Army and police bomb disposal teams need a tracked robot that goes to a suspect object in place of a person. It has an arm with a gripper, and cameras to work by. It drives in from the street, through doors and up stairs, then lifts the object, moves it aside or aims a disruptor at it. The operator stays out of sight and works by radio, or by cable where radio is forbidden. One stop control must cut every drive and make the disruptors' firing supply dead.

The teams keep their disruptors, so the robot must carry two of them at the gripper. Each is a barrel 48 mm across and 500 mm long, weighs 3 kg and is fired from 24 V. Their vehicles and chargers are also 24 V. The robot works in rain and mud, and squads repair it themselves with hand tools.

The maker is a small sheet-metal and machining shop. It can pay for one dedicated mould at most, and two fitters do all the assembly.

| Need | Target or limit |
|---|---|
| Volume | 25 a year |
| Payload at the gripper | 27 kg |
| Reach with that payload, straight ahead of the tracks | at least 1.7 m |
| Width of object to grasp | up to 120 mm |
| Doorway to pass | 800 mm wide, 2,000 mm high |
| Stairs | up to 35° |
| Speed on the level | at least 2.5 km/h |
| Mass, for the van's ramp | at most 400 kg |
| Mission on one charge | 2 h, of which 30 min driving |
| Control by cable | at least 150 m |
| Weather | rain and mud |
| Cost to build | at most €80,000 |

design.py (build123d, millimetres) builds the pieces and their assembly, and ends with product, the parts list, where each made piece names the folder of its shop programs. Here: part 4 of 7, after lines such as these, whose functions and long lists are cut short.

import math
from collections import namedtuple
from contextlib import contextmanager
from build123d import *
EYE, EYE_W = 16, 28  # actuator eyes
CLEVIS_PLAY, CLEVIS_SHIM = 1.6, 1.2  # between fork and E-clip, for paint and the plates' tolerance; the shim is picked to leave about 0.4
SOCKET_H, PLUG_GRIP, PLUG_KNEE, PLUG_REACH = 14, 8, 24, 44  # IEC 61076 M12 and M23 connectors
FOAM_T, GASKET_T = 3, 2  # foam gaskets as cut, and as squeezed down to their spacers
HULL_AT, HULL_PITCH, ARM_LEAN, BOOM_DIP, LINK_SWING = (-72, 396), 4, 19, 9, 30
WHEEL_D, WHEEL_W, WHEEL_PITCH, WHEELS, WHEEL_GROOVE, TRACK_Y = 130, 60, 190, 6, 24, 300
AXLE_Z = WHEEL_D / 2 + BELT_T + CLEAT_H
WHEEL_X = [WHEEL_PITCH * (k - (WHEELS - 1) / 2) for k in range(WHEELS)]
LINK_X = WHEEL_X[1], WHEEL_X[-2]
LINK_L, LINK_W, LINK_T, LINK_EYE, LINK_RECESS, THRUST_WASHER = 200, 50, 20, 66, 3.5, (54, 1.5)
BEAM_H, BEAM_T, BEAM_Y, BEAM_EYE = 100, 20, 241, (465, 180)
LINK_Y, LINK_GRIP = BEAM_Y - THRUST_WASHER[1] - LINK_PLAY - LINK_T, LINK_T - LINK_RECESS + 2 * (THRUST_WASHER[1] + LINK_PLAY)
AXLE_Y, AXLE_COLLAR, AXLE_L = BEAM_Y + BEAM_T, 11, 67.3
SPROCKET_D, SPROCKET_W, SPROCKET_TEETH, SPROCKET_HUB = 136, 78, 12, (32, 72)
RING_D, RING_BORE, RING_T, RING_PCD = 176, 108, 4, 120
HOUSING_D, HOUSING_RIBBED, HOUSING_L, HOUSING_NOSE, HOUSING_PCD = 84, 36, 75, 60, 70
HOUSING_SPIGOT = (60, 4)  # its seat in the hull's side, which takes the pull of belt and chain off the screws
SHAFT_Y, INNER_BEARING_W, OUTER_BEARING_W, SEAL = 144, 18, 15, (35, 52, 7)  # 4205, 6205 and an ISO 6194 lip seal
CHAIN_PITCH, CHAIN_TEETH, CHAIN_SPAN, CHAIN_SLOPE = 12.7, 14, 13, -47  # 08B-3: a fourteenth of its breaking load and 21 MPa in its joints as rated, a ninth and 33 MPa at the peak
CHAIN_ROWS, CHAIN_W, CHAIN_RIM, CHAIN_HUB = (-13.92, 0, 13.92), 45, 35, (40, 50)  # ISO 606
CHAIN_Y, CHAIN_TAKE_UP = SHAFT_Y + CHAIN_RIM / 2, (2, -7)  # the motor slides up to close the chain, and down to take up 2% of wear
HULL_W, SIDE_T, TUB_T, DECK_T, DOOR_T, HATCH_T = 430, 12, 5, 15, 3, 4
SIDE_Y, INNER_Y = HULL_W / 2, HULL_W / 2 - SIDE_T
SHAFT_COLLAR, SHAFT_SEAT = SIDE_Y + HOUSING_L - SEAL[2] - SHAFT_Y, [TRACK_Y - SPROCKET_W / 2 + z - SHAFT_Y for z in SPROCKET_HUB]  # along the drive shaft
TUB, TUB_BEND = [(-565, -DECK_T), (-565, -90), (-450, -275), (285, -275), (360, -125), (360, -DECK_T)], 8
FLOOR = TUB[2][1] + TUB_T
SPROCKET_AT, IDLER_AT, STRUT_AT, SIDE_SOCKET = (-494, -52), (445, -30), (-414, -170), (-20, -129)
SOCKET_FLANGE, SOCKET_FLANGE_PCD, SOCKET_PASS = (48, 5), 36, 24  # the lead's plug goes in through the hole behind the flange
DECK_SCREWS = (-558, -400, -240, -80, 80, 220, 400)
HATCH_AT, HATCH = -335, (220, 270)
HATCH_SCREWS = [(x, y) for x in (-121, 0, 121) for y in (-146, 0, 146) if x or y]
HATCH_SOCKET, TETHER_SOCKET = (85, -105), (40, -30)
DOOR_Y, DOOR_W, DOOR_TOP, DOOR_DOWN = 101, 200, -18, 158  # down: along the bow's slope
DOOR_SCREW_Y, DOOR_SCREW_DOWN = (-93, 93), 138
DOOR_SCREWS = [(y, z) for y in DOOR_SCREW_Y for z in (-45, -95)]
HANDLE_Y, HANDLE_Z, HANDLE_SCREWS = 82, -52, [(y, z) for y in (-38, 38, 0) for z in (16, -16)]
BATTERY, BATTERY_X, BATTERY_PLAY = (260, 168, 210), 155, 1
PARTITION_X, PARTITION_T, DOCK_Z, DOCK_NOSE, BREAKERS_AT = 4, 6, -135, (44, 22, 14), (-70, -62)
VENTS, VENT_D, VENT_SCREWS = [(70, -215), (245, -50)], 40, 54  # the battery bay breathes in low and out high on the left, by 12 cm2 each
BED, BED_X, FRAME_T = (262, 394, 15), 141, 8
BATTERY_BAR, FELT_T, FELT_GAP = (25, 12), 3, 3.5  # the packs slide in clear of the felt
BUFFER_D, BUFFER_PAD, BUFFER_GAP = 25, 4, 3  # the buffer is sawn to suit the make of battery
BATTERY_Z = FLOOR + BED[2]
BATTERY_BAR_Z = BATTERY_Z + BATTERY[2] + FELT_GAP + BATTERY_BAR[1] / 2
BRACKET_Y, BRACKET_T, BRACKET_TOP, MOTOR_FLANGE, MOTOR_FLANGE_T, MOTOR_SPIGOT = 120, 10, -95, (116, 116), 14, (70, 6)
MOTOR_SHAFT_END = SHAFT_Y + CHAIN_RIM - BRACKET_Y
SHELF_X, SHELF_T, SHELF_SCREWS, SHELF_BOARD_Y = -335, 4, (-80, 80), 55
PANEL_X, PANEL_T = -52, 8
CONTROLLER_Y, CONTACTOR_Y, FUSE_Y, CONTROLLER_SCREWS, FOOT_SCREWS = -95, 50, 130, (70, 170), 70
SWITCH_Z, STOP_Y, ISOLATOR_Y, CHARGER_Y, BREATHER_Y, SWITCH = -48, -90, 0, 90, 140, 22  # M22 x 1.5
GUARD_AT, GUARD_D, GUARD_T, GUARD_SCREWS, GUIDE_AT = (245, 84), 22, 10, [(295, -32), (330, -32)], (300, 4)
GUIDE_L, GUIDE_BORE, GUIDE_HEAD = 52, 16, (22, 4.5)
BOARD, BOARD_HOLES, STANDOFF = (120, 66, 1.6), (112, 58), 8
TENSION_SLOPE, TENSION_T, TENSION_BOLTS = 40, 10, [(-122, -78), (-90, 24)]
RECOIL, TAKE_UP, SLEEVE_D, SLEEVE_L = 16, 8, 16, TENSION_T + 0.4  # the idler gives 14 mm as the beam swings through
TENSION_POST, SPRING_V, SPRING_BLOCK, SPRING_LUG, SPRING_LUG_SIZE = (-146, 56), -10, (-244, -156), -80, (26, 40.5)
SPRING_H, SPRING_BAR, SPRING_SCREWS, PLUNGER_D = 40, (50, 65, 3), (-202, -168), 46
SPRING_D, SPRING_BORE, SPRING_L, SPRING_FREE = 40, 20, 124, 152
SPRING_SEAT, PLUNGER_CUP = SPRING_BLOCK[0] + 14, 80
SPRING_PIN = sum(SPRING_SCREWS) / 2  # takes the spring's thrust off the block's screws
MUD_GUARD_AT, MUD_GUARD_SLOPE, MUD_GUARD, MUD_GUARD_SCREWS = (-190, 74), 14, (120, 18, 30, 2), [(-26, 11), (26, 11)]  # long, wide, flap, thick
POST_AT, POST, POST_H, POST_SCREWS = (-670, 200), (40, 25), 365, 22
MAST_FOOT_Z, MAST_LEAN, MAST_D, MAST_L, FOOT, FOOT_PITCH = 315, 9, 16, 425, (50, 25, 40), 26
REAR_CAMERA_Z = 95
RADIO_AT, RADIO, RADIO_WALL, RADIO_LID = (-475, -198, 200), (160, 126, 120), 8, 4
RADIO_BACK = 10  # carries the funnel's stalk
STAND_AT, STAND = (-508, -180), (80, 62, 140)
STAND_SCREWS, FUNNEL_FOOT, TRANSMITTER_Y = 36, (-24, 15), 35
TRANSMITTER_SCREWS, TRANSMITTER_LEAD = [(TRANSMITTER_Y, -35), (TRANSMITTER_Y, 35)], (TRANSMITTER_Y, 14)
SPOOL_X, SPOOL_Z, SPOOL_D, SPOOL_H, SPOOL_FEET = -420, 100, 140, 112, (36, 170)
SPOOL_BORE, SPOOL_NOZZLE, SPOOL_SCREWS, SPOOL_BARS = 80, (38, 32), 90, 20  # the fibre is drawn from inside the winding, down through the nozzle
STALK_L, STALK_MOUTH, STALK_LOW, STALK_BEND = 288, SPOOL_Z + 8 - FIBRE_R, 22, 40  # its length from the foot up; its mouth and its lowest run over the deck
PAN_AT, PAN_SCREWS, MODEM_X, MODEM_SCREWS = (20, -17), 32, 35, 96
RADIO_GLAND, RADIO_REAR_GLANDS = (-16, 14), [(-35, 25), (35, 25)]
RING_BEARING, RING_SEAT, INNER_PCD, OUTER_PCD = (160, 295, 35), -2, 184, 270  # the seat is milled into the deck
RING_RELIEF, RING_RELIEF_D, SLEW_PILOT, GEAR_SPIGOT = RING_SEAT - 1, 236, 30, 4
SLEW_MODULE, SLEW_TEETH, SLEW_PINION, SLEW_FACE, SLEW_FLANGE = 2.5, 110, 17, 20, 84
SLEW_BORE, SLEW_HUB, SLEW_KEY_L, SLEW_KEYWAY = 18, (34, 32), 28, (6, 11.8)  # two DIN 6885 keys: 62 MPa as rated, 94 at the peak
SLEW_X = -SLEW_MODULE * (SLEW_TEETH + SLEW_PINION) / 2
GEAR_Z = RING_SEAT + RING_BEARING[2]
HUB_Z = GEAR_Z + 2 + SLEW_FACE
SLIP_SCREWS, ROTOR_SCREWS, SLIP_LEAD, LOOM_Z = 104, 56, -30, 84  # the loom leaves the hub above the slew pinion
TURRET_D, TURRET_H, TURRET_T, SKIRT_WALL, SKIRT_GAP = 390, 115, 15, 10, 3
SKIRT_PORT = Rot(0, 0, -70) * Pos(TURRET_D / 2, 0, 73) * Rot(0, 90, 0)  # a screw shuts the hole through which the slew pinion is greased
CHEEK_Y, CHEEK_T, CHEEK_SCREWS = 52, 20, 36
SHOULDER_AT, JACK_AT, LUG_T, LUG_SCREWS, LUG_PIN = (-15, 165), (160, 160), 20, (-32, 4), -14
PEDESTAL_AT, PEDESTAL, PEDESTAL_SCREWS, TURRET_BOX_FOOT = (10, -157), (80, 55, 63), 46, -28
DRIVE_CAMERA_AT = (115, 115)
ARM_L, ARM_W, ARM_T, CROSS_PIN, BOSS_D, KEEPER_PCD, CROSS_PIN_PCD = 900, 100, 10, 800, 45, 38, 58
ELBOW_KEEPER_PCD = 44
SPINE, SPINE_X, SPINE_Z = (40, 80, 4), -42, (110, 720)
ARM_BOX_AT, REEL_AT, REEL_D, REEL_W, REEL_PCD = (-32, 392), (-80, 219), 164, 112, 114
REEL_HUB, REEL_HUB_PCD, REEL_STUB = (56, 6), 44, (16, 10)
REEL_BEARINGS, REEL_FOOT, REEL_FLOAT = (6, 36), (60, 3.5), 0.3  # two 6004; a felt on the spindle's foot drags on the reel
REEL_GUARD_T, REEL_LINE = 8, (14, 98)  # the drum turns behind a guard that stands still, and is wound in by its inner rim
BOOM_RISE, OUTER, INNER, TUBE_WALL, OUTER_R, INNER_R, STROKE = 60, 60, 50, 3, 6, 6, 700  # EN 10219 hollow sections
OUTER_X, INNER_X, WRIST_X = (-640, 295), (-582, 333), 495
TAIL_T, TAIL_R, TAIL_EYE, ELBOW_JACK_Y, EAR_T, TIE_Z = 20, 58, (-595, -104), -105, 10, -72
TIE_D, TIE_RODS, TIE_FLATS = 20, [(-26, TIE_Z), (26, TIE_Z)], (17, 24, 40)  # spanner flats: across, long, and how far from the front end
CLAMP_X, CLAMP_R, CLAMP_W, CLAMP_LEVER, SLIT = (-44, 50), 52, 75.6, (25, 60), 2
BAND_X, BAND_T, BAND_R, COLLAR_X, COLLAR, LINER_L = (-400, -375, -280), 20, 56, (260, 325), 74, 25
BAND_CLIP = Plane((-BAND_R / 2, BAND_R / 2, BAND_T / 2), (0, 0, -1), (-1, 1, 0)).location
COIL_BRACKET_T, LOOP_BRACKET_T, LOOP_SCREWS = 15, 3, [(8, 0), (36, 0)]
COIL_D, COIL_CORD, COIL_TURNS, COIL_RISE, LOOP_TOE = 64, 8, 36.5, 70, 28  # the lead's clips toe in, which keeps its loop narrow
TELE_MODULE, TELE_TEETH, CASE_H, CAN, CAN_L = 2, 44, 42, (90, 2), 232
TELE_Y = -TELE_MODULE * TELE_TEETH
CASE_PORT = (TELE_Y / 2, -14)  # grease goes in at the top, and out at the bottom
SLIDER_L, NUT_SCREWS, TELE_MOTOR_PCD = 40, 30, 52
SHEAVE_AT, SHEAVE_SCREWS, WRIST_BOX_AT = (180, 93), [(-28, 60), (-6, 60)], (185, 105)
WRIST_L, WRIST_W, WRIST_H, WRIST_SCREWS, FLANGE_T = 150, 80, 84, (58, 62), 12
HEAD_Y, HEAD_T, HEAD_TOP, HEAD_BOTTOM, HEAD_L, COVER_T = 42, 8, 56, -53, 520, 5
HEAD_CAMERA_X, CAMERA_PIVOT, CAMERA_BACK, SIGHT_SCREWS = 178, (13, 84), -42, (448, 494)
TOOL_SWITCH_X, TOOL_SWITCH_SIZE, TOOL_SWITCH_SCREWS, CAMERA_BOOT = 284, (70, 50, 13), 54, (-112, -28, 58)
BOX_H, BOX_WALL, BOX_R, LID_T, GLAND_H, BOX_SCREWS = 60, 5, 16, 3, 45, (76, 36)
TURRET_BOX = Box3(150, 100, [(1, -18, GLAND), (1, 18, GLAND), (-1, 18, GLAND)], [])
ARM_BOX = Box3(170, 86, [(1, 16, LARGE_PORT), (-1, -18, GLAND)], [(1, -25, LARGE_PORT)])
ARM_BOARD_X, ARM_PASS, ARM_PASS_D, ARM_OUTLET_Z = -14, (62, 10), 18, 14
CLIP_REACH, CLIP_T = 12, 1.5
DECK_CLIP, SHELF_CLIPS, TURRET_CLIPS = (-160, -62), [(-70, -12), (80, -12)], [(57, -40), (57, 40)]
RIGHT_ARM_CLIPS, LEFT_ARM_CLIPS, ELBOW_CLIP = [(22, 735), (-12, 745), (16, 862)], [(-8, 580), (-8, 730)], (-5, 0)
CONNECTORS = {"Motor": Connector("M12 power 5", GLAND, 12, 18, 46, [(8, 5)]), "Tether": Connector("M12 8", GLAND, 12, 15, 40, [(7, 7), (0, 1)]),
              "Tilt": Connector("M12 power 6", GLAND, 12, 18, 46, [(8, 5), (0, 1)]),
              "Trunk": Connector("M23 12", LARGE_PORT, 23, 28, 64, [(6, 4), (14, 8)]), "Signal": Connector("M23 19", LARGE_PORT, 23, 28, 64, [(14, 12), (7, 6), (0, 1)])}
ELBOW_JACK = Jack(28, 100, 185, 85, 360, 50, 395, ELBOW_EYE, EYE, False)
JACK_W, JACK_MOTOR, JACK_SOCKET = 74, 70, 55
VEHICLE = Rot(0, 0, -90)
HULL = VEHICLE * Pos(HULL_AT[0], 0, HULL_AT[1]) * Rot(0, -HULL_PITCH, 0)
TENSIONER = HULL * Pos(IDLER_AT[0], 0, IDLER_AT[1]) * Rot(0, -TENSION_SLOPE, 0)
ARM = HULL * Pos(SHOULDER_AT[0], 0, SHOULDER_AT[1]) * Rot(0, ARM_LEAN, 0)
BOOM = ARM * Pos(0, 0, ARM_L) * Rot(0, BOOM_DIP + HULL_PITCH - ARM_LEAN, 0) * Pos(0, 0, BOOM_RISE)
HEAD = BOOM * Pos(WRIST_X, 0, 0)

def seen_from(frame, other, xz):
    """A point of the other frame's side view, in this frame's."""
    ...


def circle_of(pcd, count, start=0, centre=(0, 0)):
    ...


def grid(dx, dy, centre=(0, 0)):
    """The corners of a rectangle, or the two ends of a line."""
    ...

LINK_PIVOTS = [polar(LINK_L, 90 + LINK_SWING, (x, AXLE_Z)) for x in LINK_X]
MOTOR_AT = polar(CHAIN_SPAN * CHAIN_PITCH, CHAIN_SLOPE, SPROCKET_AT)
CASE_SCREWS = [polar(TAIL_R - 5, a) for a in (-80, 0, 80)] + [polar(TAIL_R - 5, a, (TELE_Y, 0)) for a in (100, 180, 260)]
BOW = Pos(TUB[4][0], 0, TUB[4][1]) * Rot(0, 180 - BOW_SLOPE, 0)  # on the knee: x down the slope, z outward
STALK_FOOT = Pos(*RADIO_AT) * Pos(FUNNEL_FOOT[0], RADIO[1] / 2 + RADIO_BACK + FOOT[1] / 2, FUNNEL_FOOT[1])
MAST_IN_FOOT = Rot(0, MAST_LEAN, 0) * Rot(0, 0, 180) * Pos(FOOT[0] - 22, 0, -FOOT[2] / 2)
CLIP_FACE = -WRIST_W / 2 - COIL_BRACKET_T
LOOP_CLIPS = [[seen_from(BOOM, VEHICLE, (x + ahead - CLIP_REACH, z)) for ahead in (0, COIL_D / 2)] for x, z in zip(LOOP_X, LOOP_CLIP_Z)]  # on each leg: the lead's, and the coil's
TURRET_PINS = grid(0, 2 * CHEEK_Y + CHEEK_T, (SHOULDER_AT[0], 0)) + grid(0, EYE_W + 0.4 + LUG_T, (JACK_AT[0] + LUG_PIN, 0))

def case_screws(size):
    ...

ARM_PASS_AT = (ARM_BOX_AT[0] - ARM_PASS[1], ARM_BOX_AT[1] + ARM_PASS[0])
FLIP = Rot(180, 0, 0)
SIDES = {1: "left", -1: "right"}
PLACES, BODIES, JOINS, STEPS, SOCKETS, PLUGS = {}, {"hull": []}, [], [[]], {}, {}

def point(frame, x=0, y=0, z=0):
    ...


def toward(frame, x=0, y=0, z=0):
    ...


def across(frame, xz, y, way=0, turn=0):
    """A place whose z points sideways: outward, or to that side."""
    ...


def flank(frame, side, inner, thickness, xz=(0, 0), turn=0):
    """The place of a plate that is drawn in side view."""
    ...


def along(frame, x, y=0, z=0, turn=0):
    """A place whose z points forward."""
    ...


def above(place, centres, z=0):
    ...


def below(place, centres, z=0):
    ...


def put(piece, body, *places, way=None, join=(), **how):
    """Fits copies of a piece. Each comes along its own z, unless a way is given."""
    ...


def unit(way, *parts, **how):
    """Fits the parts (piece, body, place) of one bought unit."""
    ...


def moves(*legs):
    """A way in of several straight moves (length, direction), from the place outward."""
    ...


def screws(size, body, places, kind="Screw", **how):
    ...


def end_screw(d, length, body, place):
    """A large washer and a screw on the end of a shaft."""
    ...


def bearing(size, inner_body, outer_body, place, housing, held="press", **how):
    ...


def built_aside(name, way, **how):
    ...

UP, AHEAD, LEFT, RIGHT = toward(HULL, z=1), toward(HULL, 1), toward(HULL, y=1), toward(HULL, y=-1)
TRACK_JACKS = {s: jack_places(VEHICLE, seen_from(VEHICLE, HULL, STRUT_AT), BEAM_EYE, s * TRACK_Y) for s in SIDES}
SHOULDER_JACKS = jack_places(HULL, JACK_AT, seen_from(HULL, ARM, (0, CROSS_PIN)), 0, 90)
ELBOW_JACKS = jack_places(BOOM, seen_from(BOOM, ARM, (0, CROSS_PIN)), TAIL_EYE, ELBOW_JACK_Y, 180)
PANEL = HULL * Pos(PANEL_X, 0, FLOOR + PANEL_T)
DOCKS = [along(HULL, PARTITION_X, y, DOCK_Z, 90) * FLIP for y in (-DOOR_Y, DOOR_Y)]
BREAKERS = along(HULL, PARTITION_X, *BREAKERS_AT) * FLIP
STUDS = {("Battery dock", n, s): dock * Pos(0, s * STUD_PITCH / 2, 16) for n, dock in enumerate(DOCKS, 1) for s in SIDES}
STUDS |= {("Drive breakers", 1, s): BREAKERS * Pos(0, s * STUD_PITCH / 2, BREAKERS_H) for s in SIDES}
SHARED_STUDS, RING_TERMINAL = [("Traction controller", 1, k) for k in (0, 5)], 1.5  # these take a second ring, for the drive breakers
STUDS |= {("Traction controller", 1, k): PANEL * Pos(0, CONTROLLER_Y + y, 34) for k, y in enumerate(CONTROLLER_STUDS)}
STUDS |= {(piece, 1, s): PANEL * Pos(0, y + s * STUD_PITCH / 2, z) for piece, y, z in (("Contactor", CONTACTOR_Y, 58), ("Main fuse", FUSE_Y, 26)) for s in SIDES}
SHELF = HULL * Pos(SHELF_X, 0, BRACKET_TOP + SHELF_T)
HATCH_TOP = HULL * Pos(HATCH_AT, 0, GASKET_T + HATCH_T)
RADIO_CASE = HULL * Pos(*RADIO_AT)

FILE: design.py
OVERVIEW = RADIO_CASE * Pos(*PAN_AT, RADIO[2] / 2)
TURRET_NODE = across(HULL, (PEDESTAL_AT[0] - TURRET_BOX_FOOT, TURRET_H + PEDESTAL[2] + TURRET_BOX.width / 2), PEDESTAL_AT[1] + PEDESTAL[1] / 2)
ARM_NODE = across(ARM, ARM_BOX_AT, -ARM_W / 2, turn=90)
WRIST_NODE = across(BOOM, WRIST_BOX_AT, WRIST_W / 2 + 6)
HEAD_CAMERA = HEAD * Pos(HEAD_CAMERA_X, 0, HEAD_TOP + COVER_T)
TOOL_SWITCH = HEAD * Pos(TOOL_SWITCH_X, 0, HEAD_TOP + COVER_T)


def fit_board(piece, body, floor):
    put("Standoff", body, *above(floor, grid(*BOARD_HOLES)), travel=6)
    put(piece, body, floor * Pos(0, 0, STANDOFF))
    screws("M3x6", body, above(floor, grid(*BOARD_HOLES), STANDOFF + BOARD[2]))


def fit_socket(name, kind, body, place):
    SOCKETS[name] = kind, put(f"{kind} socket", body, place, travel=8), body, place


def fit_plug(name, turn=None):
    """A straight plug on that socket, or an angled one that is turned so far."""
    kind, socket, body, place = SOCKETS[name]
    mouth, straight = place * Pos(0, 0, SOCKET_H) * Rot(0, 0, turn or 0), turn is None
    copy = put(f"{kind} plug" if straight else f"{kind} elbow plug", body, mouth, travel=PLUG_GRIP + 2)
    outlet = ((0, 0, CONNECTORS[kind].length), (0, 0, 1)) if straight else ((PLUG_REACH, 0, PLUG_KNEE), (1, 0, 0))
    PLUGS[name] = {**lead(socket, mouth, *outlet, CONNECTORS[kind].by), "drawn": copy}

def fit_ports(box, body, place, *fittings):
    """Into each port of a box goes a piece, or a socket (name, kind)."""
    ends = [place * Pos(end * box.length / 2, y, GLAND_H) * Rot(0, 90 * end, 0) for end, y, _ in box.ends]
    flanks = [place * Pos(x, side * box.width / 2, GLAND_H) * Rot(-90 * side, 0, 0) for side, x, _ in box.flanks]
    for fitting, spot in zip(fittings, ends + flanks):
        put(fitting, body, spot, travel=8) if isinstance(fitting, str) else fit_socket(*fitting, body, spot)


def fit_clips(d, body, places):
    put(f"Cable clip {d}", body, *places, travel=15)
    screws("M4x8", body, [p * Pos(0, 0, 2 * CLIP_T) for p in places], "Button screw")


def fit_hull():
    tub = put("Hull tub", "hull", HULL)
    put("Power panel", "hull", PANEL * Pos(0, 0, -PANEL_T), join=("weld", tub))
    bed = put("Battery bed", "hull", HULL * Pos(BED_X, 0, FLOOR), join=("weld", tub))
    put("Battery frame", "hull", HULL * Pos(BED_X, 0, BATTERY_Z), join=("weld", bed))  # stitched along its outer edge
    put("Motor bracket", "hull", *[flank(HULL, s, BRACKET_Y, BRACKET_T) for s in SIDES], way=UP, join=("weld", tub))
    partition = put("Partition", "hull", along(HULL, PARTITION_X), way=UP, join=("weld", tub))
    for s, piece in zip(SIDES, ("Vented hull side", "Hull side")):
        put(piece, "hull", flank(HULL, s, INNER_Y, SIDE_T), way=toward(HULL, y=s), join=("weld", tub, partition))  # MIG
    for at in VENTS:
        vent = across(HULL, at, SIDE_Y, turn=180)
        put("Bay vent", "hull", vent)
        screws("M4x10", "hull", above(vent, grid(0, VENT_SCREWS), 2), "Button screw")
    for s in SIDES:
        rear, front = [seen_from(HULL, VEHICLE, p) for p in LINK_PIVOTS]
        for piece, at in (("Link post", rear), ("Link post", front), ("Bracket post", seen_from(HULL, TENSIONER, TENSION_POST)), ("Hull eye post", STRUT_AT)):
            put(piece, "hull", across(HULL, at, s * SIDE_Y))
            put("Nut M16", "hull", across(HULL, at, s * INNER_Y, -s), travel=17)
    for piece, y in (("Stop button", STOP_Y), ("Isolator", ISOLATOR_Y), ("Charging socket", CHARGER_Y)):
        put(piece, "hull", along(HULL, TUB[0][0], y, SWITCH_Z) * FLIP)
        put("Panel nut", "hull", along(HULL, TUB[0][0] + TUB_T, y, SWITCH_Z))
    put("Breather", "hull", along(HULL, TUB[0][0], BREATHER_Y, SWITCH_Z) * FLIP)


def sprocket_axis(y):
    return across(HULL, SPROCKET_AT, y, turn=CHAIN_SLOPE + 4 * 360 / CHAIN_TEETH)


def fit_track_drive(s):
    body, motor, out, inward = f"{SIDES[s]} sprocket", f"{SIDES[s]} motor", toward(HULL, y=s), toward(HULL, y=-s)
    housing, shoulder = across(HULL, SPROCKET_AT, s * SIDE_Y), SIDE_Y - HOUSING_SPIGOT[1] + INNER_BEARING_W
    axis = lambda y: sprocket_axis(s * y)
    with built_aside(f"{SIDES[s]} final drive", out):
        case = put("Drive housing", "hull", housing)
        outer = bearing(6205, body, "hull", axis(SHAFT_Y + SHAFT_COLLAR - OUTER_BEARING_W), case)
        drive = put("Drive shaft", body, axis(SHAFT_Y), join=("press", outer), travel=160)
        put("Bearing spacer", body, axis(shoulder), way=inward, travel=130)
        JOINS.append([bearing(4205, body, "hull", axis(shoulder) * FLIP, case, travel=100), drive, "press"])
        put("Shaft seal", "hull", axis(SHAFT_Y + SHAFT_COLLAR), join=("press", case))  # greased, and in sight as it goes on
        put("Sprocket spacer", body, axis(SHAFT_Y + CHAIN_HUB[1]), way=inward, travel=80)
        put("Key 8x7x45", body, axis(SHAFT_Y + CHAIN_HUB[1] / 2) * Pos(8.5, 0, 0), way=toward(axis(1), 1), travel=10, join=("press", drive))
        for turn in (0, 180):
            seat = axis(SHAFT_Y + sum(SHAFT_SEAT) / 2) * Rot(0, 0, turn)
            put("Key 8x7x36", body, seat * Pos(8.5, 0, 0), way=toward(seat, 1), travel=10, join=("press", drive))
    screws("M5x45", "hull", above(housing, circle_of(HOUSING_PCD, 6), HOUSING_RIBBED))
    put("Shaft sprocket", body, axis(CHAIN_Y), way=inward)
    end_screw(8, 20, body, axis(SHAFT_Y) * FLIP)
    place, spindle = across(HULL, MOTOR_AT, s * BRACKET_Y), across(HULL, MOTOR_AT, s * BRACKET_Y, turn=CHAIN_SLOPE)
    with built_aside(f"{SIDES[s]} traction motor", None, path=moves((MOTOR_SPIGOT[1] + 1, inward), (300, UP))):
        _, output = unit(out, ("Traction motor", "hull", place), ("Traction motor shaft", motor, spindle))
        put("Key 8x7x45", motor, spindle * Pos(8.5, 0, MOTOR_SHAFT_END - CHAIN_HUB[1] / 2), way=toward(spindle, 1), travel=10, join=("press", output))
        put("Motor sprocket", motor, spindle * Pos(0, 0, CHAIN_Y - BRACKET_Y))
        end_screw(8, 20, motor, spindle * Pos(0, 0, MOTOR_SHAFT_END))
    put("Washer M10", "hull", *above(place, grid(*MOTOR_FLANGE), BRACKET_T), path=moves((30, out), (300, UP)))
    screws("M10x25", "hull", above(place, grid(*MOTOR_FLANGE), BRACKET_T + 2), "Bolt", path=moves((30, out), (300, UP)))
    put("Drive chain", "hull", across(HULL, SPROCKET_AT, s * CHAIN_Y, turn=CHAIN_SLOPE), in_place="wound")  # closed by its connecting link; it runs round
    drum = axis(TRACK_Y - SPROCKET_W / 2)
    with built_aside(f"{SIDES[s]} track sprocket", out):
        put("Track sprocket", body, drum, join=("press", drive))
        put("Sprocket ring", body, drum * Pos(0, 0, -RING_T), way=inward)
        screws("M5x12", body, below(drum, circle_of(RING_PCD, 4, 15), -RING_T), "Button screw")
    put("Shaft washer", body, drum * Pos(0, 0, SPROCKET_HUB[1]))
    screws("M8x20", body, [drum * Pos(0, 0, SPROCKET_HUB[1] + 3)])


def fit_electrics():
    put("Traction controller", "hull", PANEL * Pos(0, CONTROLLER_Y, 0), travel=270)
    put("Contactor", "hull", PANEL * Pos(0, CONTACTOR_Y, 0), travel=270)
    put("Main fuse", "hull", PANEL * Pos(0, FUSE_Y, 0), travel=270)
    screws("M5x10", "hull", above(PANEL, grid(*CONTROLLER_SCREWS, (0, CONTROLLER_Y)) + grid(FOOT_SCREWS, 0, (0, CONTACTOR_Y)) + grid(FOOT_SCREWS, 0, (0, FUSE_Y)), 4))
    with built_aside("battery bar", UP):
        bar = put("Battery bar", "hull", across(HULL, (BATTERY_X, BATTERY_BAR_Z), 0, 1))
        put("Battery felt", "hull", HULL * Pos(BATTERY_X, 0, BATTERY_BAR_Z - BATTERY_BAR[1] / 2) * FLIP, join=("glue", bar))
    screws("M6x25", "hull", [across(HULL, (BATTERY_X, BATTERY_BAR_Z), s * SIDE_Y) for s in SIDES])
    behind_partition = moves((45, toward(HULL, -1)), (200, UP))
    for piece, places in (("Battery dock", DOCKS), ("Drive breakers", [BREAKERS])):
        put(piece, "hull", *places, path=behind_partition)
        screws("M5x10", "hull", [p for foot in places for p in above(foot, grid(FOOT_SCREWS, 0), 4)], path=behind_partition)
    put("Battery", "hull", *above(HULL, grid(0, 2 * DOOR_Y, (BATTERY_X, 0)), BATTERY_Z), way=AHEAD, travel=420)  # through the bow's doors, onto their docks
    for which, place in STUDS.items():  # over the cables' ring terminals
        way_in = {"travel": 10} if toward(place, z=1) == UP else {"path": behind_partition}
        put("Nut M6", "hull", place * Pos(0, 0, RING_TERMINAL * (1 + (which in SHARED_STUDS))), **way_in)
    put("Board shelf", "hull", SHELF * Pos(0, 0, -SHELF_T), travel=100)
    screws("M5x12", "hull", above(SHELF, grid(2 * SHELF_SCREWS[1], 2 * BRACKET_Y + BRACKET_T)), "Button screw")
    fit_clips(7, "hull", above(SHELF, SHELF_CLIPS))
    fit_board("Main board", "hull", SHELF * Pos(0, -SHELF_BOARD_Y, 0))
    fit_board("Drive board", "hull", SHELF * Pos(0, SHELF_BOARD_Y, 0))
    for s, name in SIDES.items():  # each socket gets its lead on the bench
        flange = across(HULL, SIDE_SOCKET, s * SIDE_Y)
        with built_aside(f"{name} actuator socket", toward(HULL, y=s), travel=40):
            put("Socket flange", "hull", flange)
            fit_socket(f"{name} track actuator", "Motor", "hull", flange * Pos(0, 0, SOCKET_FLANGE[1]))
        screws("M4x12", "hull", above(flange, circle_of(SOCKET_FLANGE_PCD, 4, 45), SOCKET_FLANGE[1]), "Button screw")


def fit_wheel(name, carrier, face, bolt="M10x90", washer="Hub washer", thickness=4):
    """A wheel on its stub axle, bolted to that face."""
    hub = face * Pos(0, 0, TRACK_Y - WHEEL_W / 2 - AXLE_Y)
    with built_aside(name, toward(face, z=1)):
        wheel = put("Wheel", name, hub)
        rings = [bearing(6004, carrier, name, p, wheel) for p in (hub * Pos(0, 0, 14) * FLIP, hub * Pos(0, 0, WHEEL_W - 14))]
        put("Wheel axle", carrier, face, way=toward(face, z=-1), join=("glue", *rings))  # medium retaining compound
    put(washer, carrier, face * Pos(0, 0, AXLE_L), travel=8)
    screws(bolt, carrier, [face * Pos(0, 0, AXLE_L + thickness)], "Bolt")


def spring_axis(s, u):
    return along(TENSIONER, u, s * (BEAM_Y + TENSION_T + SPRING_H), SPRING_V)


def fit_track(s):
    name, out, inward = SIDES[s], toward(HULL, y=s), toward(HULL, y=-s)
    beam = f"{name} beam"
    with built_aside(f"{name} bogie", out):
        bar = put("Wheel beam", beam, flank(VEHICLE, s, BEAM_Y, BEAM_T, (0, AXLE_Z)))
        for x, pivot, end in zip(LINK_X, LINK_PIVOTS, ("rear", "front")):
            with built_aside(f"{name} {end} link", inward):
                body, eyes = f"{name} {end} link", [across(VEHICLE, p, s * (LINK_Y + LINK_RECESS), -s) for p in (pivot, (x, AXLE_Z))]
                link = put("Swing link", body, across(VEHICLE, pivot, s * (LINK_Y + LINK_T), -s, LINK_SWING - 90))
                put("Bush 30x15", body, *[p * Pos(0, 0, -16) for p in eyes], join=("press", link))
                put("Thrust washer", body, *eyes, *[p * Pos(0, 0, LINK_RECESS - LINK_T) * FLIP for p in eyes], travel=6)
                put("Link pin", beam, across(VEHICLE, (x, AXLE_Z), s * BEAM_Y), way=inward, join=("press", bar))
        put("Beam eye post", beam, across(VEHICLE, BEAM_EYE, s * AXLE_Y))
        put("Nut M16", beam, across(VEHICLE, BEAM_EYE, s * BEAM_Y, -s))
        for k, x in enumerate(WHEEL_X):
            fit_wheel(f"{name} wheel {k + 1}", beam, across(VEHICLE, (x, AXLE_Z), s * AXLE_Y))
    put("Pivot cap", "hull", across(VEHICLE, LINK_PIVOTS[0], s * BEAM_Y))
    screws("M10x25", "hull", [across(VEHICLE, LINK_PIVOTS[0], s * (BEAM_Y + 8))])
    face, slide = BEAM_Y + TENSION_T, f"{name} idler slide"
    with built_aside(f"{name} tensioner", out):
        bracket = put("Idler bracket", "hull", flank(TENSIONER, s, BEAM_Y, TENSION_T))
        block = put("Spring block", "hull", across(TENSIONER, (0, SPRING_V), s * face))
        screws("M8x20", "hull", [across(TENSIONER, (u, SPRING_V), s * BEAM_Y, -s) for u in SPRING_SCREWS])
        put("Spring pin 6x20", "hull", across(TENSIONER, (SPRING_PIN, SPRING_V), s * BEAM_Y), way=inward, join=("press", bracket, block), travel=22)
        guard = across(TENSIONER, MUD_GUARD_AT, s * face, turn=MUD_GUARD_SLOPE + 90 - 90 * s)
        put("Mud guard", "hull", guard)
        screws("M5x10", "hull", above(guard, MUD_GUARD_SCREWS, MUD_GUARD[3]), "Button screw")
        put("Idler plate", slide, flank(TENSIONER, s, face, TENSION_T), way=out)  # greased
        put("Guide sleeve", "hull", *[across(TENSIONER, at, s * face) for at in TENSION_BOLTS], travel=12)
        put("Clamp washer", "hull", *[across(TENSIONER, at, s * (face + SLEEVE_L)) for at in TENSION_BOLTS], travel=6)
        screws("M10x25", "hull", [across(TENSIONER, at, s * (face + SLEEVE_L + 5)) for at in TENSION_BOLTS], "Bolt")
        put("Tension spring", "hull", spring_axis(s, SPRING_SEAT))
        put("Spring plunger", slide, spring_axis(s, SPRING_SEAT + SPRING_L))  # a bench clamp holds it in until the lug is bolted on
        put("Spring lug", slide, across(TENSIONER, (SPRING_LUG, SPRING_V), s * AXLE_Y))
        screws("M12x50", slide, [across(TENSIONER, (SPRING_LUG, SPRING_V), s * (AXLE_Y + SPRING_LUG_SIZE[1]))])
    screws("M10x25", "hull", [across(TENSIONER, TENSION_POST, s * face), across(VEHICLE, LINK_PIVOTS[1], s * face)])
    fit_wheel(f"{name} idler", slide, across(HULL, IDLER_AT, s * AXLE_Y), "M10x80", "Idler washer", 2.5)
    unit(out, ("Track actuator", f"{name} actuator", TRACK_JACKS[s][0]), ("Track actuator rod", f"{name} rod", TRACK_JACKS[s][1]))
    end_screw(8, 20, "hull", across(HULL, STRUT_AT, s * (TRACK_Y + EYE_W / 2 + 0.2)))
    end_screw(8, 20, beam, across(VEHICLE, BEAM_EYE, s * (TRACK_Y + EYE_W / 2 + 0.2)))
    fit_plug(f"{name} track actuator")


def fit_belt(s):
    place, rim = across(VEHICLE, (0, 0), s * TRACK_Y, -1), sprocket_axis(s * (TRACK_Y + SPROCKET_W / 2))
    # The belt comes from its mould round the carcass, is laid on while the idler is drawn back, and runs round with the sprocket
    carcass = put("Belt carcass", "hull", place, in_place="wound")
    put("Track belt", "hull", place, in_place="wound", join=("overmould", carcass))
    put("Sprocket ring", f"{SIDES[s]} sprocket", rim)
    screws("M5x12", f"{SIDES[s]} sprocket", above(rim, circle_of(RING_PCD, 4, 15), RING_T), "Button screw")


def fit_door(s):
    door, handle = HULL * Pos(0, s * DOOR_Y, 0), along(HULL, TUB[4][0] + GASKET_T + DOOR_T, s * HANDLE_Y, HANDLE_Z)
    spots = above(along(door, TUB[4][0]), DOOR_SCREWS) + above(door * BOW, [(DOOR_SCREW_DOWN, y) for y in DOOR_SCREW_Y])
    put("Door gasket", "hull", door, way=AHEAD, travel=160, join=("glue", "Hull tub-1"))
    put("Spacer M5", "hull", *spots, travel=5)
    with built_aside(f"{SIDES[s]} door", AHEAD, travel=170):
        put(f"{SIDES[s].title()} battery door", "hull", door)
        unit(AHEAD, ("Handle plate", "hull", handle), ("Handle bail", "hull", handle))  # a hand swings the bail out against its spring
        screws("M5x14", "hull", above(handle, HANDLE_SCREWS, 3), "Button screw")
        put("Lock nut M5", "hull", *below(handle, HANDLE_SCREWS[:-1], -DOOR_T))
        buffer = put("Door buffer", "hull", *below(handle, HANDLE_SCREWS[-1:], -DOOR_T))
        put("Buffer pad", "hull", *below(along(HULL, BATTERY_X + BATTERY[0] / 2, s * HANDLE_Y, HANDLE_Z), HANDLE_SCREWS[-1:], BUFFER_GAP), join=("glue", buffer))
    screws("M5x10", "hull", [p * Pos(0, 0, GASKET_T + DOOR_T) for p in spots], "Button screw")


def fit_deck():
    slew = HULL * Pos(SLEW_X, 0, -DECK_T)
    with built_aside("deck", UP):
        put("Deck", "hull", HULL * Pos(0, 0, -DECK_T))
        unit(toward(HULL, z=-1), ("Slew motor", "hull", slew), ("Slew motor shaft", "slew pinion", slew * Rot(0, 0, 180 / SLEW_PINION)), travel=90)
        screws("M6x20", "hull", below(slew, grid(SLEW_FLANGE, SLEW_FLANGE), -8))
        fit_clips(8, "hull", below(HULL, [DECK_CLIP], -DECK_T))
        for s in SIDES:
            put("Rear post", "hull", HULL * Pos(POST_AT[0], s * POST_AT[1], 0))
            screws("M8x30", "hull", below(HULL, grid(POST_SCREWS, 0, (POST_AT[0], s * POST_AT[1])), -DECK_T))
    screws("M6x25", "hull", above(HULL, [(x, s * (SIDE_Y - SIDE_T / 2)) for x in DECK_SCREWS for s in SIDES]))
    for s in SIDES:
        fit_door(s)
        put("Guard arm", "hull", flank(HULL, s, SIDE_Y, GUARD_T), way=UP)
        screws("M8x20", "hull", [across(HULL, p, s * (SIDE_Y + GUARD_T)) for p in GUARD_SCREWS])
        guide = across(HULL, GUIDE_AT, s * (SIDE_Y + GUARD_T))
        put("Belt guide", f"{SIDES[s]} belt guide", guide)
        put("Guide spindle", "hull", guide)
        screws("M8x60", "hull", [guide * Pos(0, 0, GUIDE_L)])
    put("Guard bar", "hull", across(HULL, GUARD_AT, 0, 1), way=UP)
    screws("M8x25", "hull", [across(HULL, GUARD_AT, s * (SIDE_Y + GUARD_T)) for s in SIDES])


def fit_mast(at, piece, length, head, screw, origin=None):
    """A leaning tube, with its foot slid on from the top and a fitting on that top."""
    foot, bottom = at * Rot(0, MAST_LEAN, 0) * Rot(0, 0, 180), at * MAST_IN_FOOT
    top = bottom * Pos(0, 0, length - 20)
    with built_aside(piece.lower(), LEFT, travel=30):
        put(piece, "hull", origin or bottom)
        put("Mast foot", "hull", foot, travel=length + 5)
        put(head, "hull", top)
        screws("M5x5", "hull", [along(bottom, MAST_D / 2 + 5, 0, FOOT[2] / 2), along(top, MAST_D / 2 + 5, 0, 7)], "Set screw")
    screws(screw, "hull", [across(foot, p, -FOOT[1] / 2) for p in grid(0, FOOT_PITCH)])
    return top


def fit_lid(piece, place, size, s, t=RADIO_LID, screw="M4x12"):
    put(piece, "hull", flank(place, s, size[1] / 2, t), way=toward(HULL, y=s), travel=15)
    screws(screw, "hull", [across(place, p, s * (size[1] / 2 + t)) for p in case_screws(size)], "Button screw")


def fit_rear_equipment():
    feet = grid(*SPOOL_FEET, (SPOOL_X - HATCH_AT, 0))
    put("Hatch gasket", "hull", HULL * Pos(HATCH_AT, 0, 0), join=("glue", "Deck-1"))
    put("Spacer M5", "hull", *above(HULL * Pos(HATCH_AT, 0, 0), HATCH_SCREWS), travel=5)
    with built_aside("hatch", UP, travel=60):
        hatch = put("Hatch", "hull", HATCH_TOP * Pos(0, 0, -HATCH_T))
        put("Clinch stud M5x15", "hull", *above(HATCH_TOP, feet, -HATCH_T), way=toward(HULL, z=-1), join=("press", hatch))
        fit_socket("radio", "Signal", "hull", HATCH_TOP * Pos(*HATCH_SOCKET))
        fit_socket("tether", "Tether", "hull", HATCH_TOP * Pos(*TETHER_SOCKET))
    screws("M5x14", "hull", above(HATCH_TOP, HATCH_SCREWS), "Button screw")
    stand = HULL * Pos(*STAND_AT, STAND[2] / 2)
    put("Radio stand", "hull", stand)
    screws("M8x20", "hull", above(HULL, grid(STAND_SCREWS, 0, STAND_AT), RADIO_WALL), path=moves((80, UP), (60, RIGHT)))
    for s in SIDES:
        fit_lid("Stand lid", stand, STAND, s)
    put("Radio case", "hull", RADIO_CASE)
    screws("M8x16", "hull", above(HULL, grid(STAND_SCREWS, 0, STAND_AT), STAND[2] + RADIO_WALL), path=moves((30, UP), (100, RIGHT)))
    modem = RADIO_CASE * Pos(MODEM_X, 0, RADIO_WALL - RADIO[2] / 2)
    put("Radio modem", "hull", modem, way=RIGHT, travel=130)
    screws("M4x10", "hull", above(modem, grid(0, MODEM_SCREWS), 3), "Button screw", path=moves((40, UP), (130, RIGHT)))
    front, back = along(RADIO_CASE, RADIO[0] / 2), along(RADIO_CASE, -RADIO[0] / 2)
    put("Gland", "hull", *above(front, [RADIO_GLAND]), travel=8)
    put("Small gland", "hull", *below(back, RADIO_REAR_GLANDS[1:]), travel=8)
    put("Camera gland", "hull", *below(back, RADIO_REAR_GLANDS[:1]), travel=8)
    put("Video transmitter", "hull", front)
    screws("M5x30", "hull", above(front, TRANSMITTER_SCREWS, 22))
    unit(UP, ("Overview base", "hull", OVERVIEW), ("Overview body", "overview pan", OVERVIEW), ("Overview cradle", "overview camera", OVERVIEW),
         ("Overview camera", "overview camera", OVERVIEW * Pos(-70, 0, 130)))
    screws("M4x16", "hull", below(OVERVIEW, grid(PAN_SCREWS, PAN_SCREWS), -RADIO_WALL))
    fit_lid("Radio back", RADIO_CASE, RADIO, 1, RADIO_BACK, "M4x16")
    fit_mast(HULL * STALK_FOOT, "Funnel stalk", STALK_L, "Fibre funnel", "M6x35", HULL)
    spool = HULL * Pos(SPOOL_X, 0, SPOOL_Z)
    with built_aside("tether spool", UP):
        put("Spool stand", "hull", HATCH_TOP * Pos(SPOOL_X - HATCH_AT, 0, 0))
        unit(UP, ("Spool bobbin", "hull", spool), ("Spool fibre", "hull", spool * Pos(0, 0, 8)))  # its nozzle goes over the stalk's mouth; the fibre is stowed
        screws("M6x10", "hull", below(spool, grid(0, SPOOL_SCREWS), -3))
    put("Lock nut M5", "hull", *above(HATCH_TOP, feet, 3), travel=10)
    fit_plug("tether")
    post = HULL * Pos(POST_AT[0], -POST_AT[1], 0)
    top = fit_mast(post * Pos(0, (POST[1] + FOOT[1]) / 2, MAST_FOOT_Z), "Mast", MAST_L, "Aerial base", "M6x45")
    put("Video aerial", "hull", top * Pos(0, 0, 38))
    put("Whip aerial", "hull", HULL * Pos(*POST_AT, POST_H))
    put("Rear camera", "hull", post * Pos(30, -POST[1] / 2, REAR_CAMERA_Z) * Rot(0, 0, 180), way=RIGHT)
    screws("M6x35", "hull", [across(post, p, POST[1] / 2) for p in grid(0, 40, (0, REAR_CAMERA_Z))])
    fit_plug("radio", -120)


def fit_turret():
    unit(UP, ("Slewing outer ring", "hull", HULL * Pos(0, 0, RING_SEAT)), ("Slewing inner ring", "turret", HULL * Pos(0, 0, RING_SEAT)))
    screws("M10x35", "hull", above(HULL, circle_of(OUTER_PCD, 12, 15), RING_SEAT + 24.2))
    unit(UP, ("Turret slip ring", "hull", HULL * Pos(0, 0, RING_RELIEF)), ("Turret slip ring rotor", "turret", HULL))
    screws("M4x12", "hull", above(HULL, grid(0, SLIP_SCREWS), RING_RELIEF + 4), "Button screw")
    put("Slew gear", "turret", HULL * Pos(0, 0, GEAR_Z))
    screws("M4x12", "turret", above(HULL, grid(ROTOR_SCREWS, 0), GEAR_Z + 5), "Button screw")
    pinion = HULL * Pos(SLEW_X, 0, GEAR_Z + 1) * Rot(0, 0, 180 / SLEW_PINION)
    for turn in (0, 180):
        seat = pinion * Rot(0, 0, turn) * Pos(5.5, 0, SLEW_HUB[1] / 2)
        put("Key 6x6x28", "slew pinion", seat, path=moves((3.7, toward(seat, 1)), (40, UP)), join=("press", "Slew motor shaft-1"))
    put("Slew pinion", "slew pinion", pinion, join=("press", "Slew motor shaft-1"))
    end_screw(6, 16, "slew pinion", pinion * Pos(0, 0, SLEW_HUB[1]))
    put("Turret hub", "turret", HULL * Pos(0, 0, HUB_Z))
    top, under = HULL * Pos(0, 0, TURRET_H), TURRET_H - TURRET_T
    with built_aside("turret", UP):
        plate = put("Turret plate", "turret", HULL * Pos(0, 0, under))
        put("Shoulder cheek", "turret", *[flank(HULL, s, CHEEK_Y, CHEEK_T, SHOULDER_AT) for s in SIDES], way=UP)
        screws("M12x35", "turret", below(HULL, grid(CHEEK_SCREWS, 2 * CHEEK_Y + CHEEK_T, (SHOULDER_AT[0], 0)), under))
        put("Jack lug", "turret", *[flank(HULL, s, EYE_W / 2 + 0.2, LUG_T, JACK_AT) for s in SIDES], way=UP)
        screws("M10x30", "turret", below(HULL, [p for x in LUG_SCREWS for p in grid(0, EYE_W + 0.4 + LUG_T, (JACK_AT[0] + x, 0))], under))
        put("Spring pin 8x30", "turret", *above(HULL, TURRET_PINS, under), way=toward(HULL, z=-1), join=("press", plate))  # they take the actuator's thrust
        put("Pedestal", "turret", top * Pos(*PEDESTAL_AT))
        put("Driving camera", "turret", top * Pos(DRIVE_CAMERA_AT[0] - 45, DRIVE_CAMERA_AT[1]))
        screws("M6x25", "turret", below(HULL, grid(PEDESTAL_SCREWS, 0, PEDESTAL_AT) + circle_of(30, 2, -45, DRIVE_CAMERA_AT), under))
        put("Turret skirt", "turret", HULL * Pos(0, 0, SKIRT_GAP), way=toward(HULL, z=-1))
        screws("M4x25", "turret", above(top, circle_of(TURRET_D - SKIRT_WALL, 12)))
        screws("M5x10", "turret", [HULL * Pos(0, 0, SKIRT_GAP) * SKIRT_PORT], "Button screw")
    screws("M10x100", "turret", above(top, circle_of(INNER_PCD, 12, 15)))
    fit_clips(5, "turret", [p * Rot(0, 0, 90) for p in above(top, TURRET_CLIPS)])
    put("Turret box", "turret", TURRET_NODE, way=UP)
    screws("M6x16", "turret", above(top, grid(PEDESTAL_SCREWS, 0, PEDESTAL_AT), PEDESTAL[2] + BOX_WALL))
    fit_board("Drive board", "turret", TURRET_NODE * Pos(0, 0, BOX_WALL) * Rot(0, 0, 180))
    fit_ports(TURRET_BOX, "turret", TURRET_NODE, ("shoulder actuator", "Motor"), "Camera gland", "Gland")


def fit_clevis_pin(piece, body, head, grip):
    put(piece, body, head, travel=grip + 8)
    put("Clevis shim", body, head * Pos(0, 0, -grip) * FLIP, travel=12)
    clip = head * Pos(0, 0, -grip - CLEVIS_PLAY - 1.35) * Rot(0, 0, 90)
    put("E-clip", body, clip, way=toward(clip, -1), travel=25, join=("snap", f"{piece}-1"))


def fit_reel(place):
    back, floor = REEL_BEARINGS
    with built_aside("reel", RIGHT):
        reel = put("Cable reel", "reel", place)
        rings = [bearing(6004, "arm", "reel", p, reel, travel=100) for p in (place * Pos(0, 0, back + 12) * FLIP, place * Pos(0, 0, floor - 12))]
        with built_aside("reel spindle", LEFT):
            spindle = put("Reel spindle", "arm", place, join=("glue", *rings))  # medium retaining compound
            put("Reel felt", "arm", place * Pos(0, 0, REEL_FOOT[1]), join=("glue", spindle))
    put("Reel line", "reel", place * Pos(0, 0, REEL_LINE[0]), in_place="wound", join=("linked", reel))
    with built_aside("reel cover", RIGHT):
        put("Reel hub", "arm", place * Pos(0, 0, REEL_W))
        put("Reel cover", "arm", place * Pos(0, 0, REEL_W))
        screws("M4x8", "arm", above(place, circle_of(REEL_HUB_PCD, 6), REEL_W + LID_T), "Button screw")
        put("Reel guard", "arm", place * Pos(0, 0, REEL_W - REEL_GUARD_T), way=LEFT)
        screws("M4x10", "arm", above(place, circle_of(REEL_PCD, 4, 45), REEL_W + LID_T), "Button screw")
    screws("M10x130", "arm", [place * Pos(0, 0, REEL_W + REEL_STUB[1])])

def fit_arm():
    with built_aside("lower arm", UP):
        spine = put("Arm spine", "arm", ARM * Pos(SPINE_X, 0, 0))
        plates = [put(f"{name.title()} arm plate", "arm", flank(ARM, s, SPINE[1] / 2, ARM_T), way=toward(ARM, y=s), join=("weld", spine)) for s, name in SIDES.items()]  # TIG
        boss = put("Shoulder boss", "arm", across(ARM, (0, 0), -ARM_W / 2, 1), join=("glue", *plates), travel=110)  # retaining compound, once the welded arm is bored
        put("Bush 25x21", "arm", *[across(ARM, (0, 0), s * ARM_W / 2) for s in SIDES], join=("press", boss))
        put("Arm box", "arm", ARM_NODE)
        screws("M5x12", "arm", above(ARM_NODE, grid(*BOX_SCREWS), BOX_WALL), "Button screw")
        put("Cable sleeve 18", "arm", ARM_NODE * Pos(*ARM_PASS, ARM_T - ARM_W), join=("press", "Arm box-1"), travel=160)  # a closed way through the spine, to the left plate's gland
        put("Small gland", "arm", along(ARM_NODE, ARM_BOX.length / 2, ARM_PASS[1], ARM_OUTLET_Z), travel=8)
        fit_board("Drive board", "arm", ARM_NODE * Pos(ARM_BOARD_X, 0, BOX_WALL))
        fit_ports(ARM_BOX, "arm", ARM_NODE, ("boom lead", "Trunk"), "Breather", ("shoulder loop", "Trunk"))
        put("Small gland", "arm", across(ARM, ARM_PASS_AT, ARM_W / 2))
        for d, at, turn in zip((8, 6, 8), RIGHT_ARM_CLIPS, (-120, -120, -60)):
            fit_clips(d, "arm", [across(ARM, at, -ARM_W / 2, turn=turn)])
        fit_clips(6, "arm", [across(ARM, p, ARM_W / 2, turn=-90) for p in LEFT_ARM_CLIPS])
        fit_reel(across(ARM, REEL_AT, -ARM_W / 2))
    head = across(HULL, SHOULDER_AT, CHEEK_Y + CHEEK_T)
    put("Shoulder pin", "turret", head, travel=150)
    screws("M5x14", "turret", above(head, grid(KEEPER_PCD, 0), 5))
    unit(toward(SHOULDER_JACKS[1], z=-1), ("Shoulder actuator", "shoulder actuator", SHOULDER_JACKS[0]), ("Shoulder actuator rod", "shoulder rod", SHOULDER_JACKS[1]), travel=100)
    grip = EYE_W + 0.4 + 2 * LUG_T
    fit_clevis_pin("Shoulder clevis pin", "turret", across(HULL, JACK_AT, -grip / 2, turn=180), grip)
    put("Eye spacer", "arm", across(ARM, (0, CROSS_PIN), SPINE[1] / 2, -1), way=toward(ARM, 1), travel=70)
    head = across(ARM, (0, CROSS_PIN), -ARM_W / 2)
    put("Cross pin", "arm", head, travel=105)
    screws("M5x14", "arm", above(head, grid(CROSS_PIN_PCD, 0), 5))


def fit_boom():
    forward, back = toward(BOOM, 1), toward(BOOM, -1)
    tubes, tail = along(BOOM, 0, turn=45), along(BOOM, OUTER_X[0] - TAIL_T)
    motor = along(BOOM, OUTER_X[0], TELE_Y)
    can = motor * Rot(0, 0, 45)
    with built_aside("boom", toward(BOOM, z=1)):
        tube = put("Outer tube", "boom", tubes)
        plate = put("Tail plate", "boom", tail, way=back, join=("weld", tube))  # MIG
        fin = BOOM * Rot(225, 0, 0) * Pos(OUTER_X[0], OUTER / 2, 0)
        put("Tail gusset", "boom", fin, way=toward(fin, 1, 1), join=("weld", tube, plate))
        put("Tail ear", "boom", *[across(BOOM, TAIL_EYE, ELBOW_JACK_Y + s * (EYE_W / 2 + 0.2), s) for s in SIDES], way=forward, join=("weld", plate))  # clamped on a setting block of the fork's width
        put("Motor can", "boom", can, join=("weld", plate))
        rotor = motor * Rot(0, 0, 180 / TELE_TEETH)
        unit(forward, ("Telescope motor", "boom", motor), ("Telescope motor shaft", "telescope motor", rotor), travel=290)
        screws("M5x30", "boom", below(tail, circle_of(TELE_MOTOR_PCD, 4, 45, (TELE_Y, 0))))
        put("Can band", "boom", motor * Pos(0, 0, 30) * Rot(0, 0, 135), join=("clamp", "Motor can-1"), travel=210)
        put("Can cap", "boom", can * Pos(0, 0, CAN_L))
        screws("M4x10", "boom", [along(can * Rot(0, 0, 90 * k), CAN[0] / 2, 0, CAN_L - 7) for k in range(4)], "Button screw")
        fit_socket("telescope motor", "Motor", "boom", motor * Pos(0, 0, CAN_L + 4))
        with built_aside("elbow clamp", forward, travel=OUTER_X[1] - OUTER_X[0] + 5):
            clamp = put("Elbow clamp", "boom", BOOM, join=("clamp", tube))
            put("Stud M12x36", "boom", *above(along(BOOM, CLAMP_X[0] + 18), TIE_RODS), way=back, travel=20)
            put("Tie rod", "boom", *above(along(BOOM, OUTER_X[0]), TIE_RODS), way=back, travel=20)  # screwed onto the studs by their flats
            for x in BAND_X[::-1]:
                put("Boom band", "boom", along(BOOM, x), way=back, travel=x + BAND_T - OUTER_X[0] + 5)
                screws("M6x10", "boom", [across(BOOM, (x + BAND_T / 2, TIE_Z), TIE_RODS[0][0] - TIE_D / 2 - 10)])
        screws("M12x40", "boom", below(tail, TIE_RODS))
        put("Bush 30x26", "boom", *[across(BOOM, (0, -BOOM_RISE), s * CLAMP_W / 2) for s in SIDES], join=("press", clamp))
        put("Clamp lever", "boom", across(BOOM, CLAMP_LEVER, -20, turn=15))
        fit_clips(6, "boom", [across(BOOM, ELBOW_CLIP, CLAMP_R, turn=-90), along(BOOM, BAND_X[-1]) * BAND_CLIP])
        put("Loop bracket", "boom", flank(BOOM, -1, CLAMP_R, LOOP_BRACKET_T))
        screws("M4x10", "boom", [across(BOOM, p, CLIP_FACE) for p in LOOP_SCREWS], "Button screw")
        fit_clips(8, "boom", [across(BOOM, p, CLIP_FACE, turn=BOOM_DIP - 90 + toe) for p, toe in zip(LOOP_CLIPS[0], (LOOP_TOE, 0))])
        put("Sheave bracket", "boom", flank(BOOM, 1, 20, 6), way=LEFT)
        screws("M6x45", "boom", [across(BOOM, p, 26) for p in SHEAVE_SCREWS])
        sheave = across(BOOM, SHEAVE_AT, 20, -1)
        put("Line sheave", "sheave", sheave * Pos(0, 0, 0.2))
        put("Sheave spindle", "boom", sheave)
        screws("M6x35", "boom", [sheave * Pos(0, 0, 29)])
        with built_aside("inner boom", forward, travel=1030):
            inner = put("Inner tube", "inner boom", tubes)
            put("Tube plug", "inner boom", tubes * Pos(0, 0, INNER_X[0]), way=back, join=("weld", inner))
            put("Wrist flange", "inner boom", along(BOOM, INNER_X[1]), join=("weld", inner))
            put("Wrist body", "inner boom", HEAD, way=forward)
            screws("M8x30", "inner boom", below(along(BOOM, INNER_X[1]), grid(*WRIST_SCREWS)))
            put("Boom collar", "boom", tubes, way=back, travel=920)
            put("Collar liner", "boom", tubes * Pos(0, 0, OUTER_X[1]), way=back, travel=920)
            put("Tube slider", "inner boom", tubes * Pos(0, 0, INNER_X[0] - SLIDER_L), way=back)
            unit(back, ("Lead screw", "lead screw", along(BOOM, OUTER_X[0])), ("Lead screw nut", "inner boom", tubes * Pos(0, 0, OUTER_X[0])), travel=760)
            screws("M5x60", "inner boom", below(tubes, grid(NUT_SCREWS, NUT_SCREWS), INNER_X[0] - SLIDER_L - 8))
        screws("M5x10", "boom", [along(tubes * Rot(0, 0, 90 * k), COLLAR / 2, 0, COLLAR_X[0] + 10) for k in range(4)])  # their tips peg the tube
        JOINS.append([bearing(7002, "lead screw", "boom", tail * Pos(0, 0, 9) * FLIP, plate, "glue"), "Lead screw-1", "press"])
        for body, place in (("lead screw", tail * Pos(0, 0, -28)), ("telescope motor", rotor * Pos(0, 0, -TAIL_T - 28))):
            gear = put("Telescope gear", body, place, way=back)
            put("Spring pin 5x30", body, across(place, (0, 20), -15, 1), join=("press", gear), travel=75)
        with built_aside("gear case", back):
            case = put("Gear case", "boom", tail)
            JOINS.append([bearing(7002, "lead screw", "boom", tail * Pos(0, 0, -37), case), "Lead screw-1", "press"])
        screws("M4x50", "boom", below(tail, CASE_SCREWS, -CASE_H))
        screws("M5x10", "boom", [across(tail, CASE_PORT, s * TAIL_R) for s in SIDES])
    head = across(ARM, (0, ARM_L), ARM_W / 2)
    put("Elbow pin", "arm", head, travel=105)
    screws("M5x14", "arm", above(head, grid(ELBOW_KEEPER_PCD, 0), 5))


def fit_elbow_actuator():
    unit(RIGHT, ("Elbow actuator", "elbow actuator", ELBOW_JACKS[0]), ("Elbow actuator rod", "elbow rod", ELBOW_JACKS[1]),
         turn={"at": point(ELBOW_JACKS[0]), "axis": LEFT, "angle": -6})
    fit_socket("elbow actuator", "Motor", "elbow actuator", along(ELBOW_JACKS[0], ELBOW_JACK.gear_from, 0, JACK_SOCKET) * FLIP)
    end = across(ARM, (0, CROSS_PIN), ELBOW_JACK_Y - EYE_W / 2 - 0.2)
    put("Shaft washer", "arm", end, travel=5)
    screws("M8x20", "arm", [end * Pos(0, 0, 3)])
    grip = EYE_W + 0.4 + 2 * EAR_T
    fit_clevis_pin("Elbow clevis pin", "boom", across(BOOM, TAIL_EYE, ELBOW_JACK_Y - grip / 2), grip)
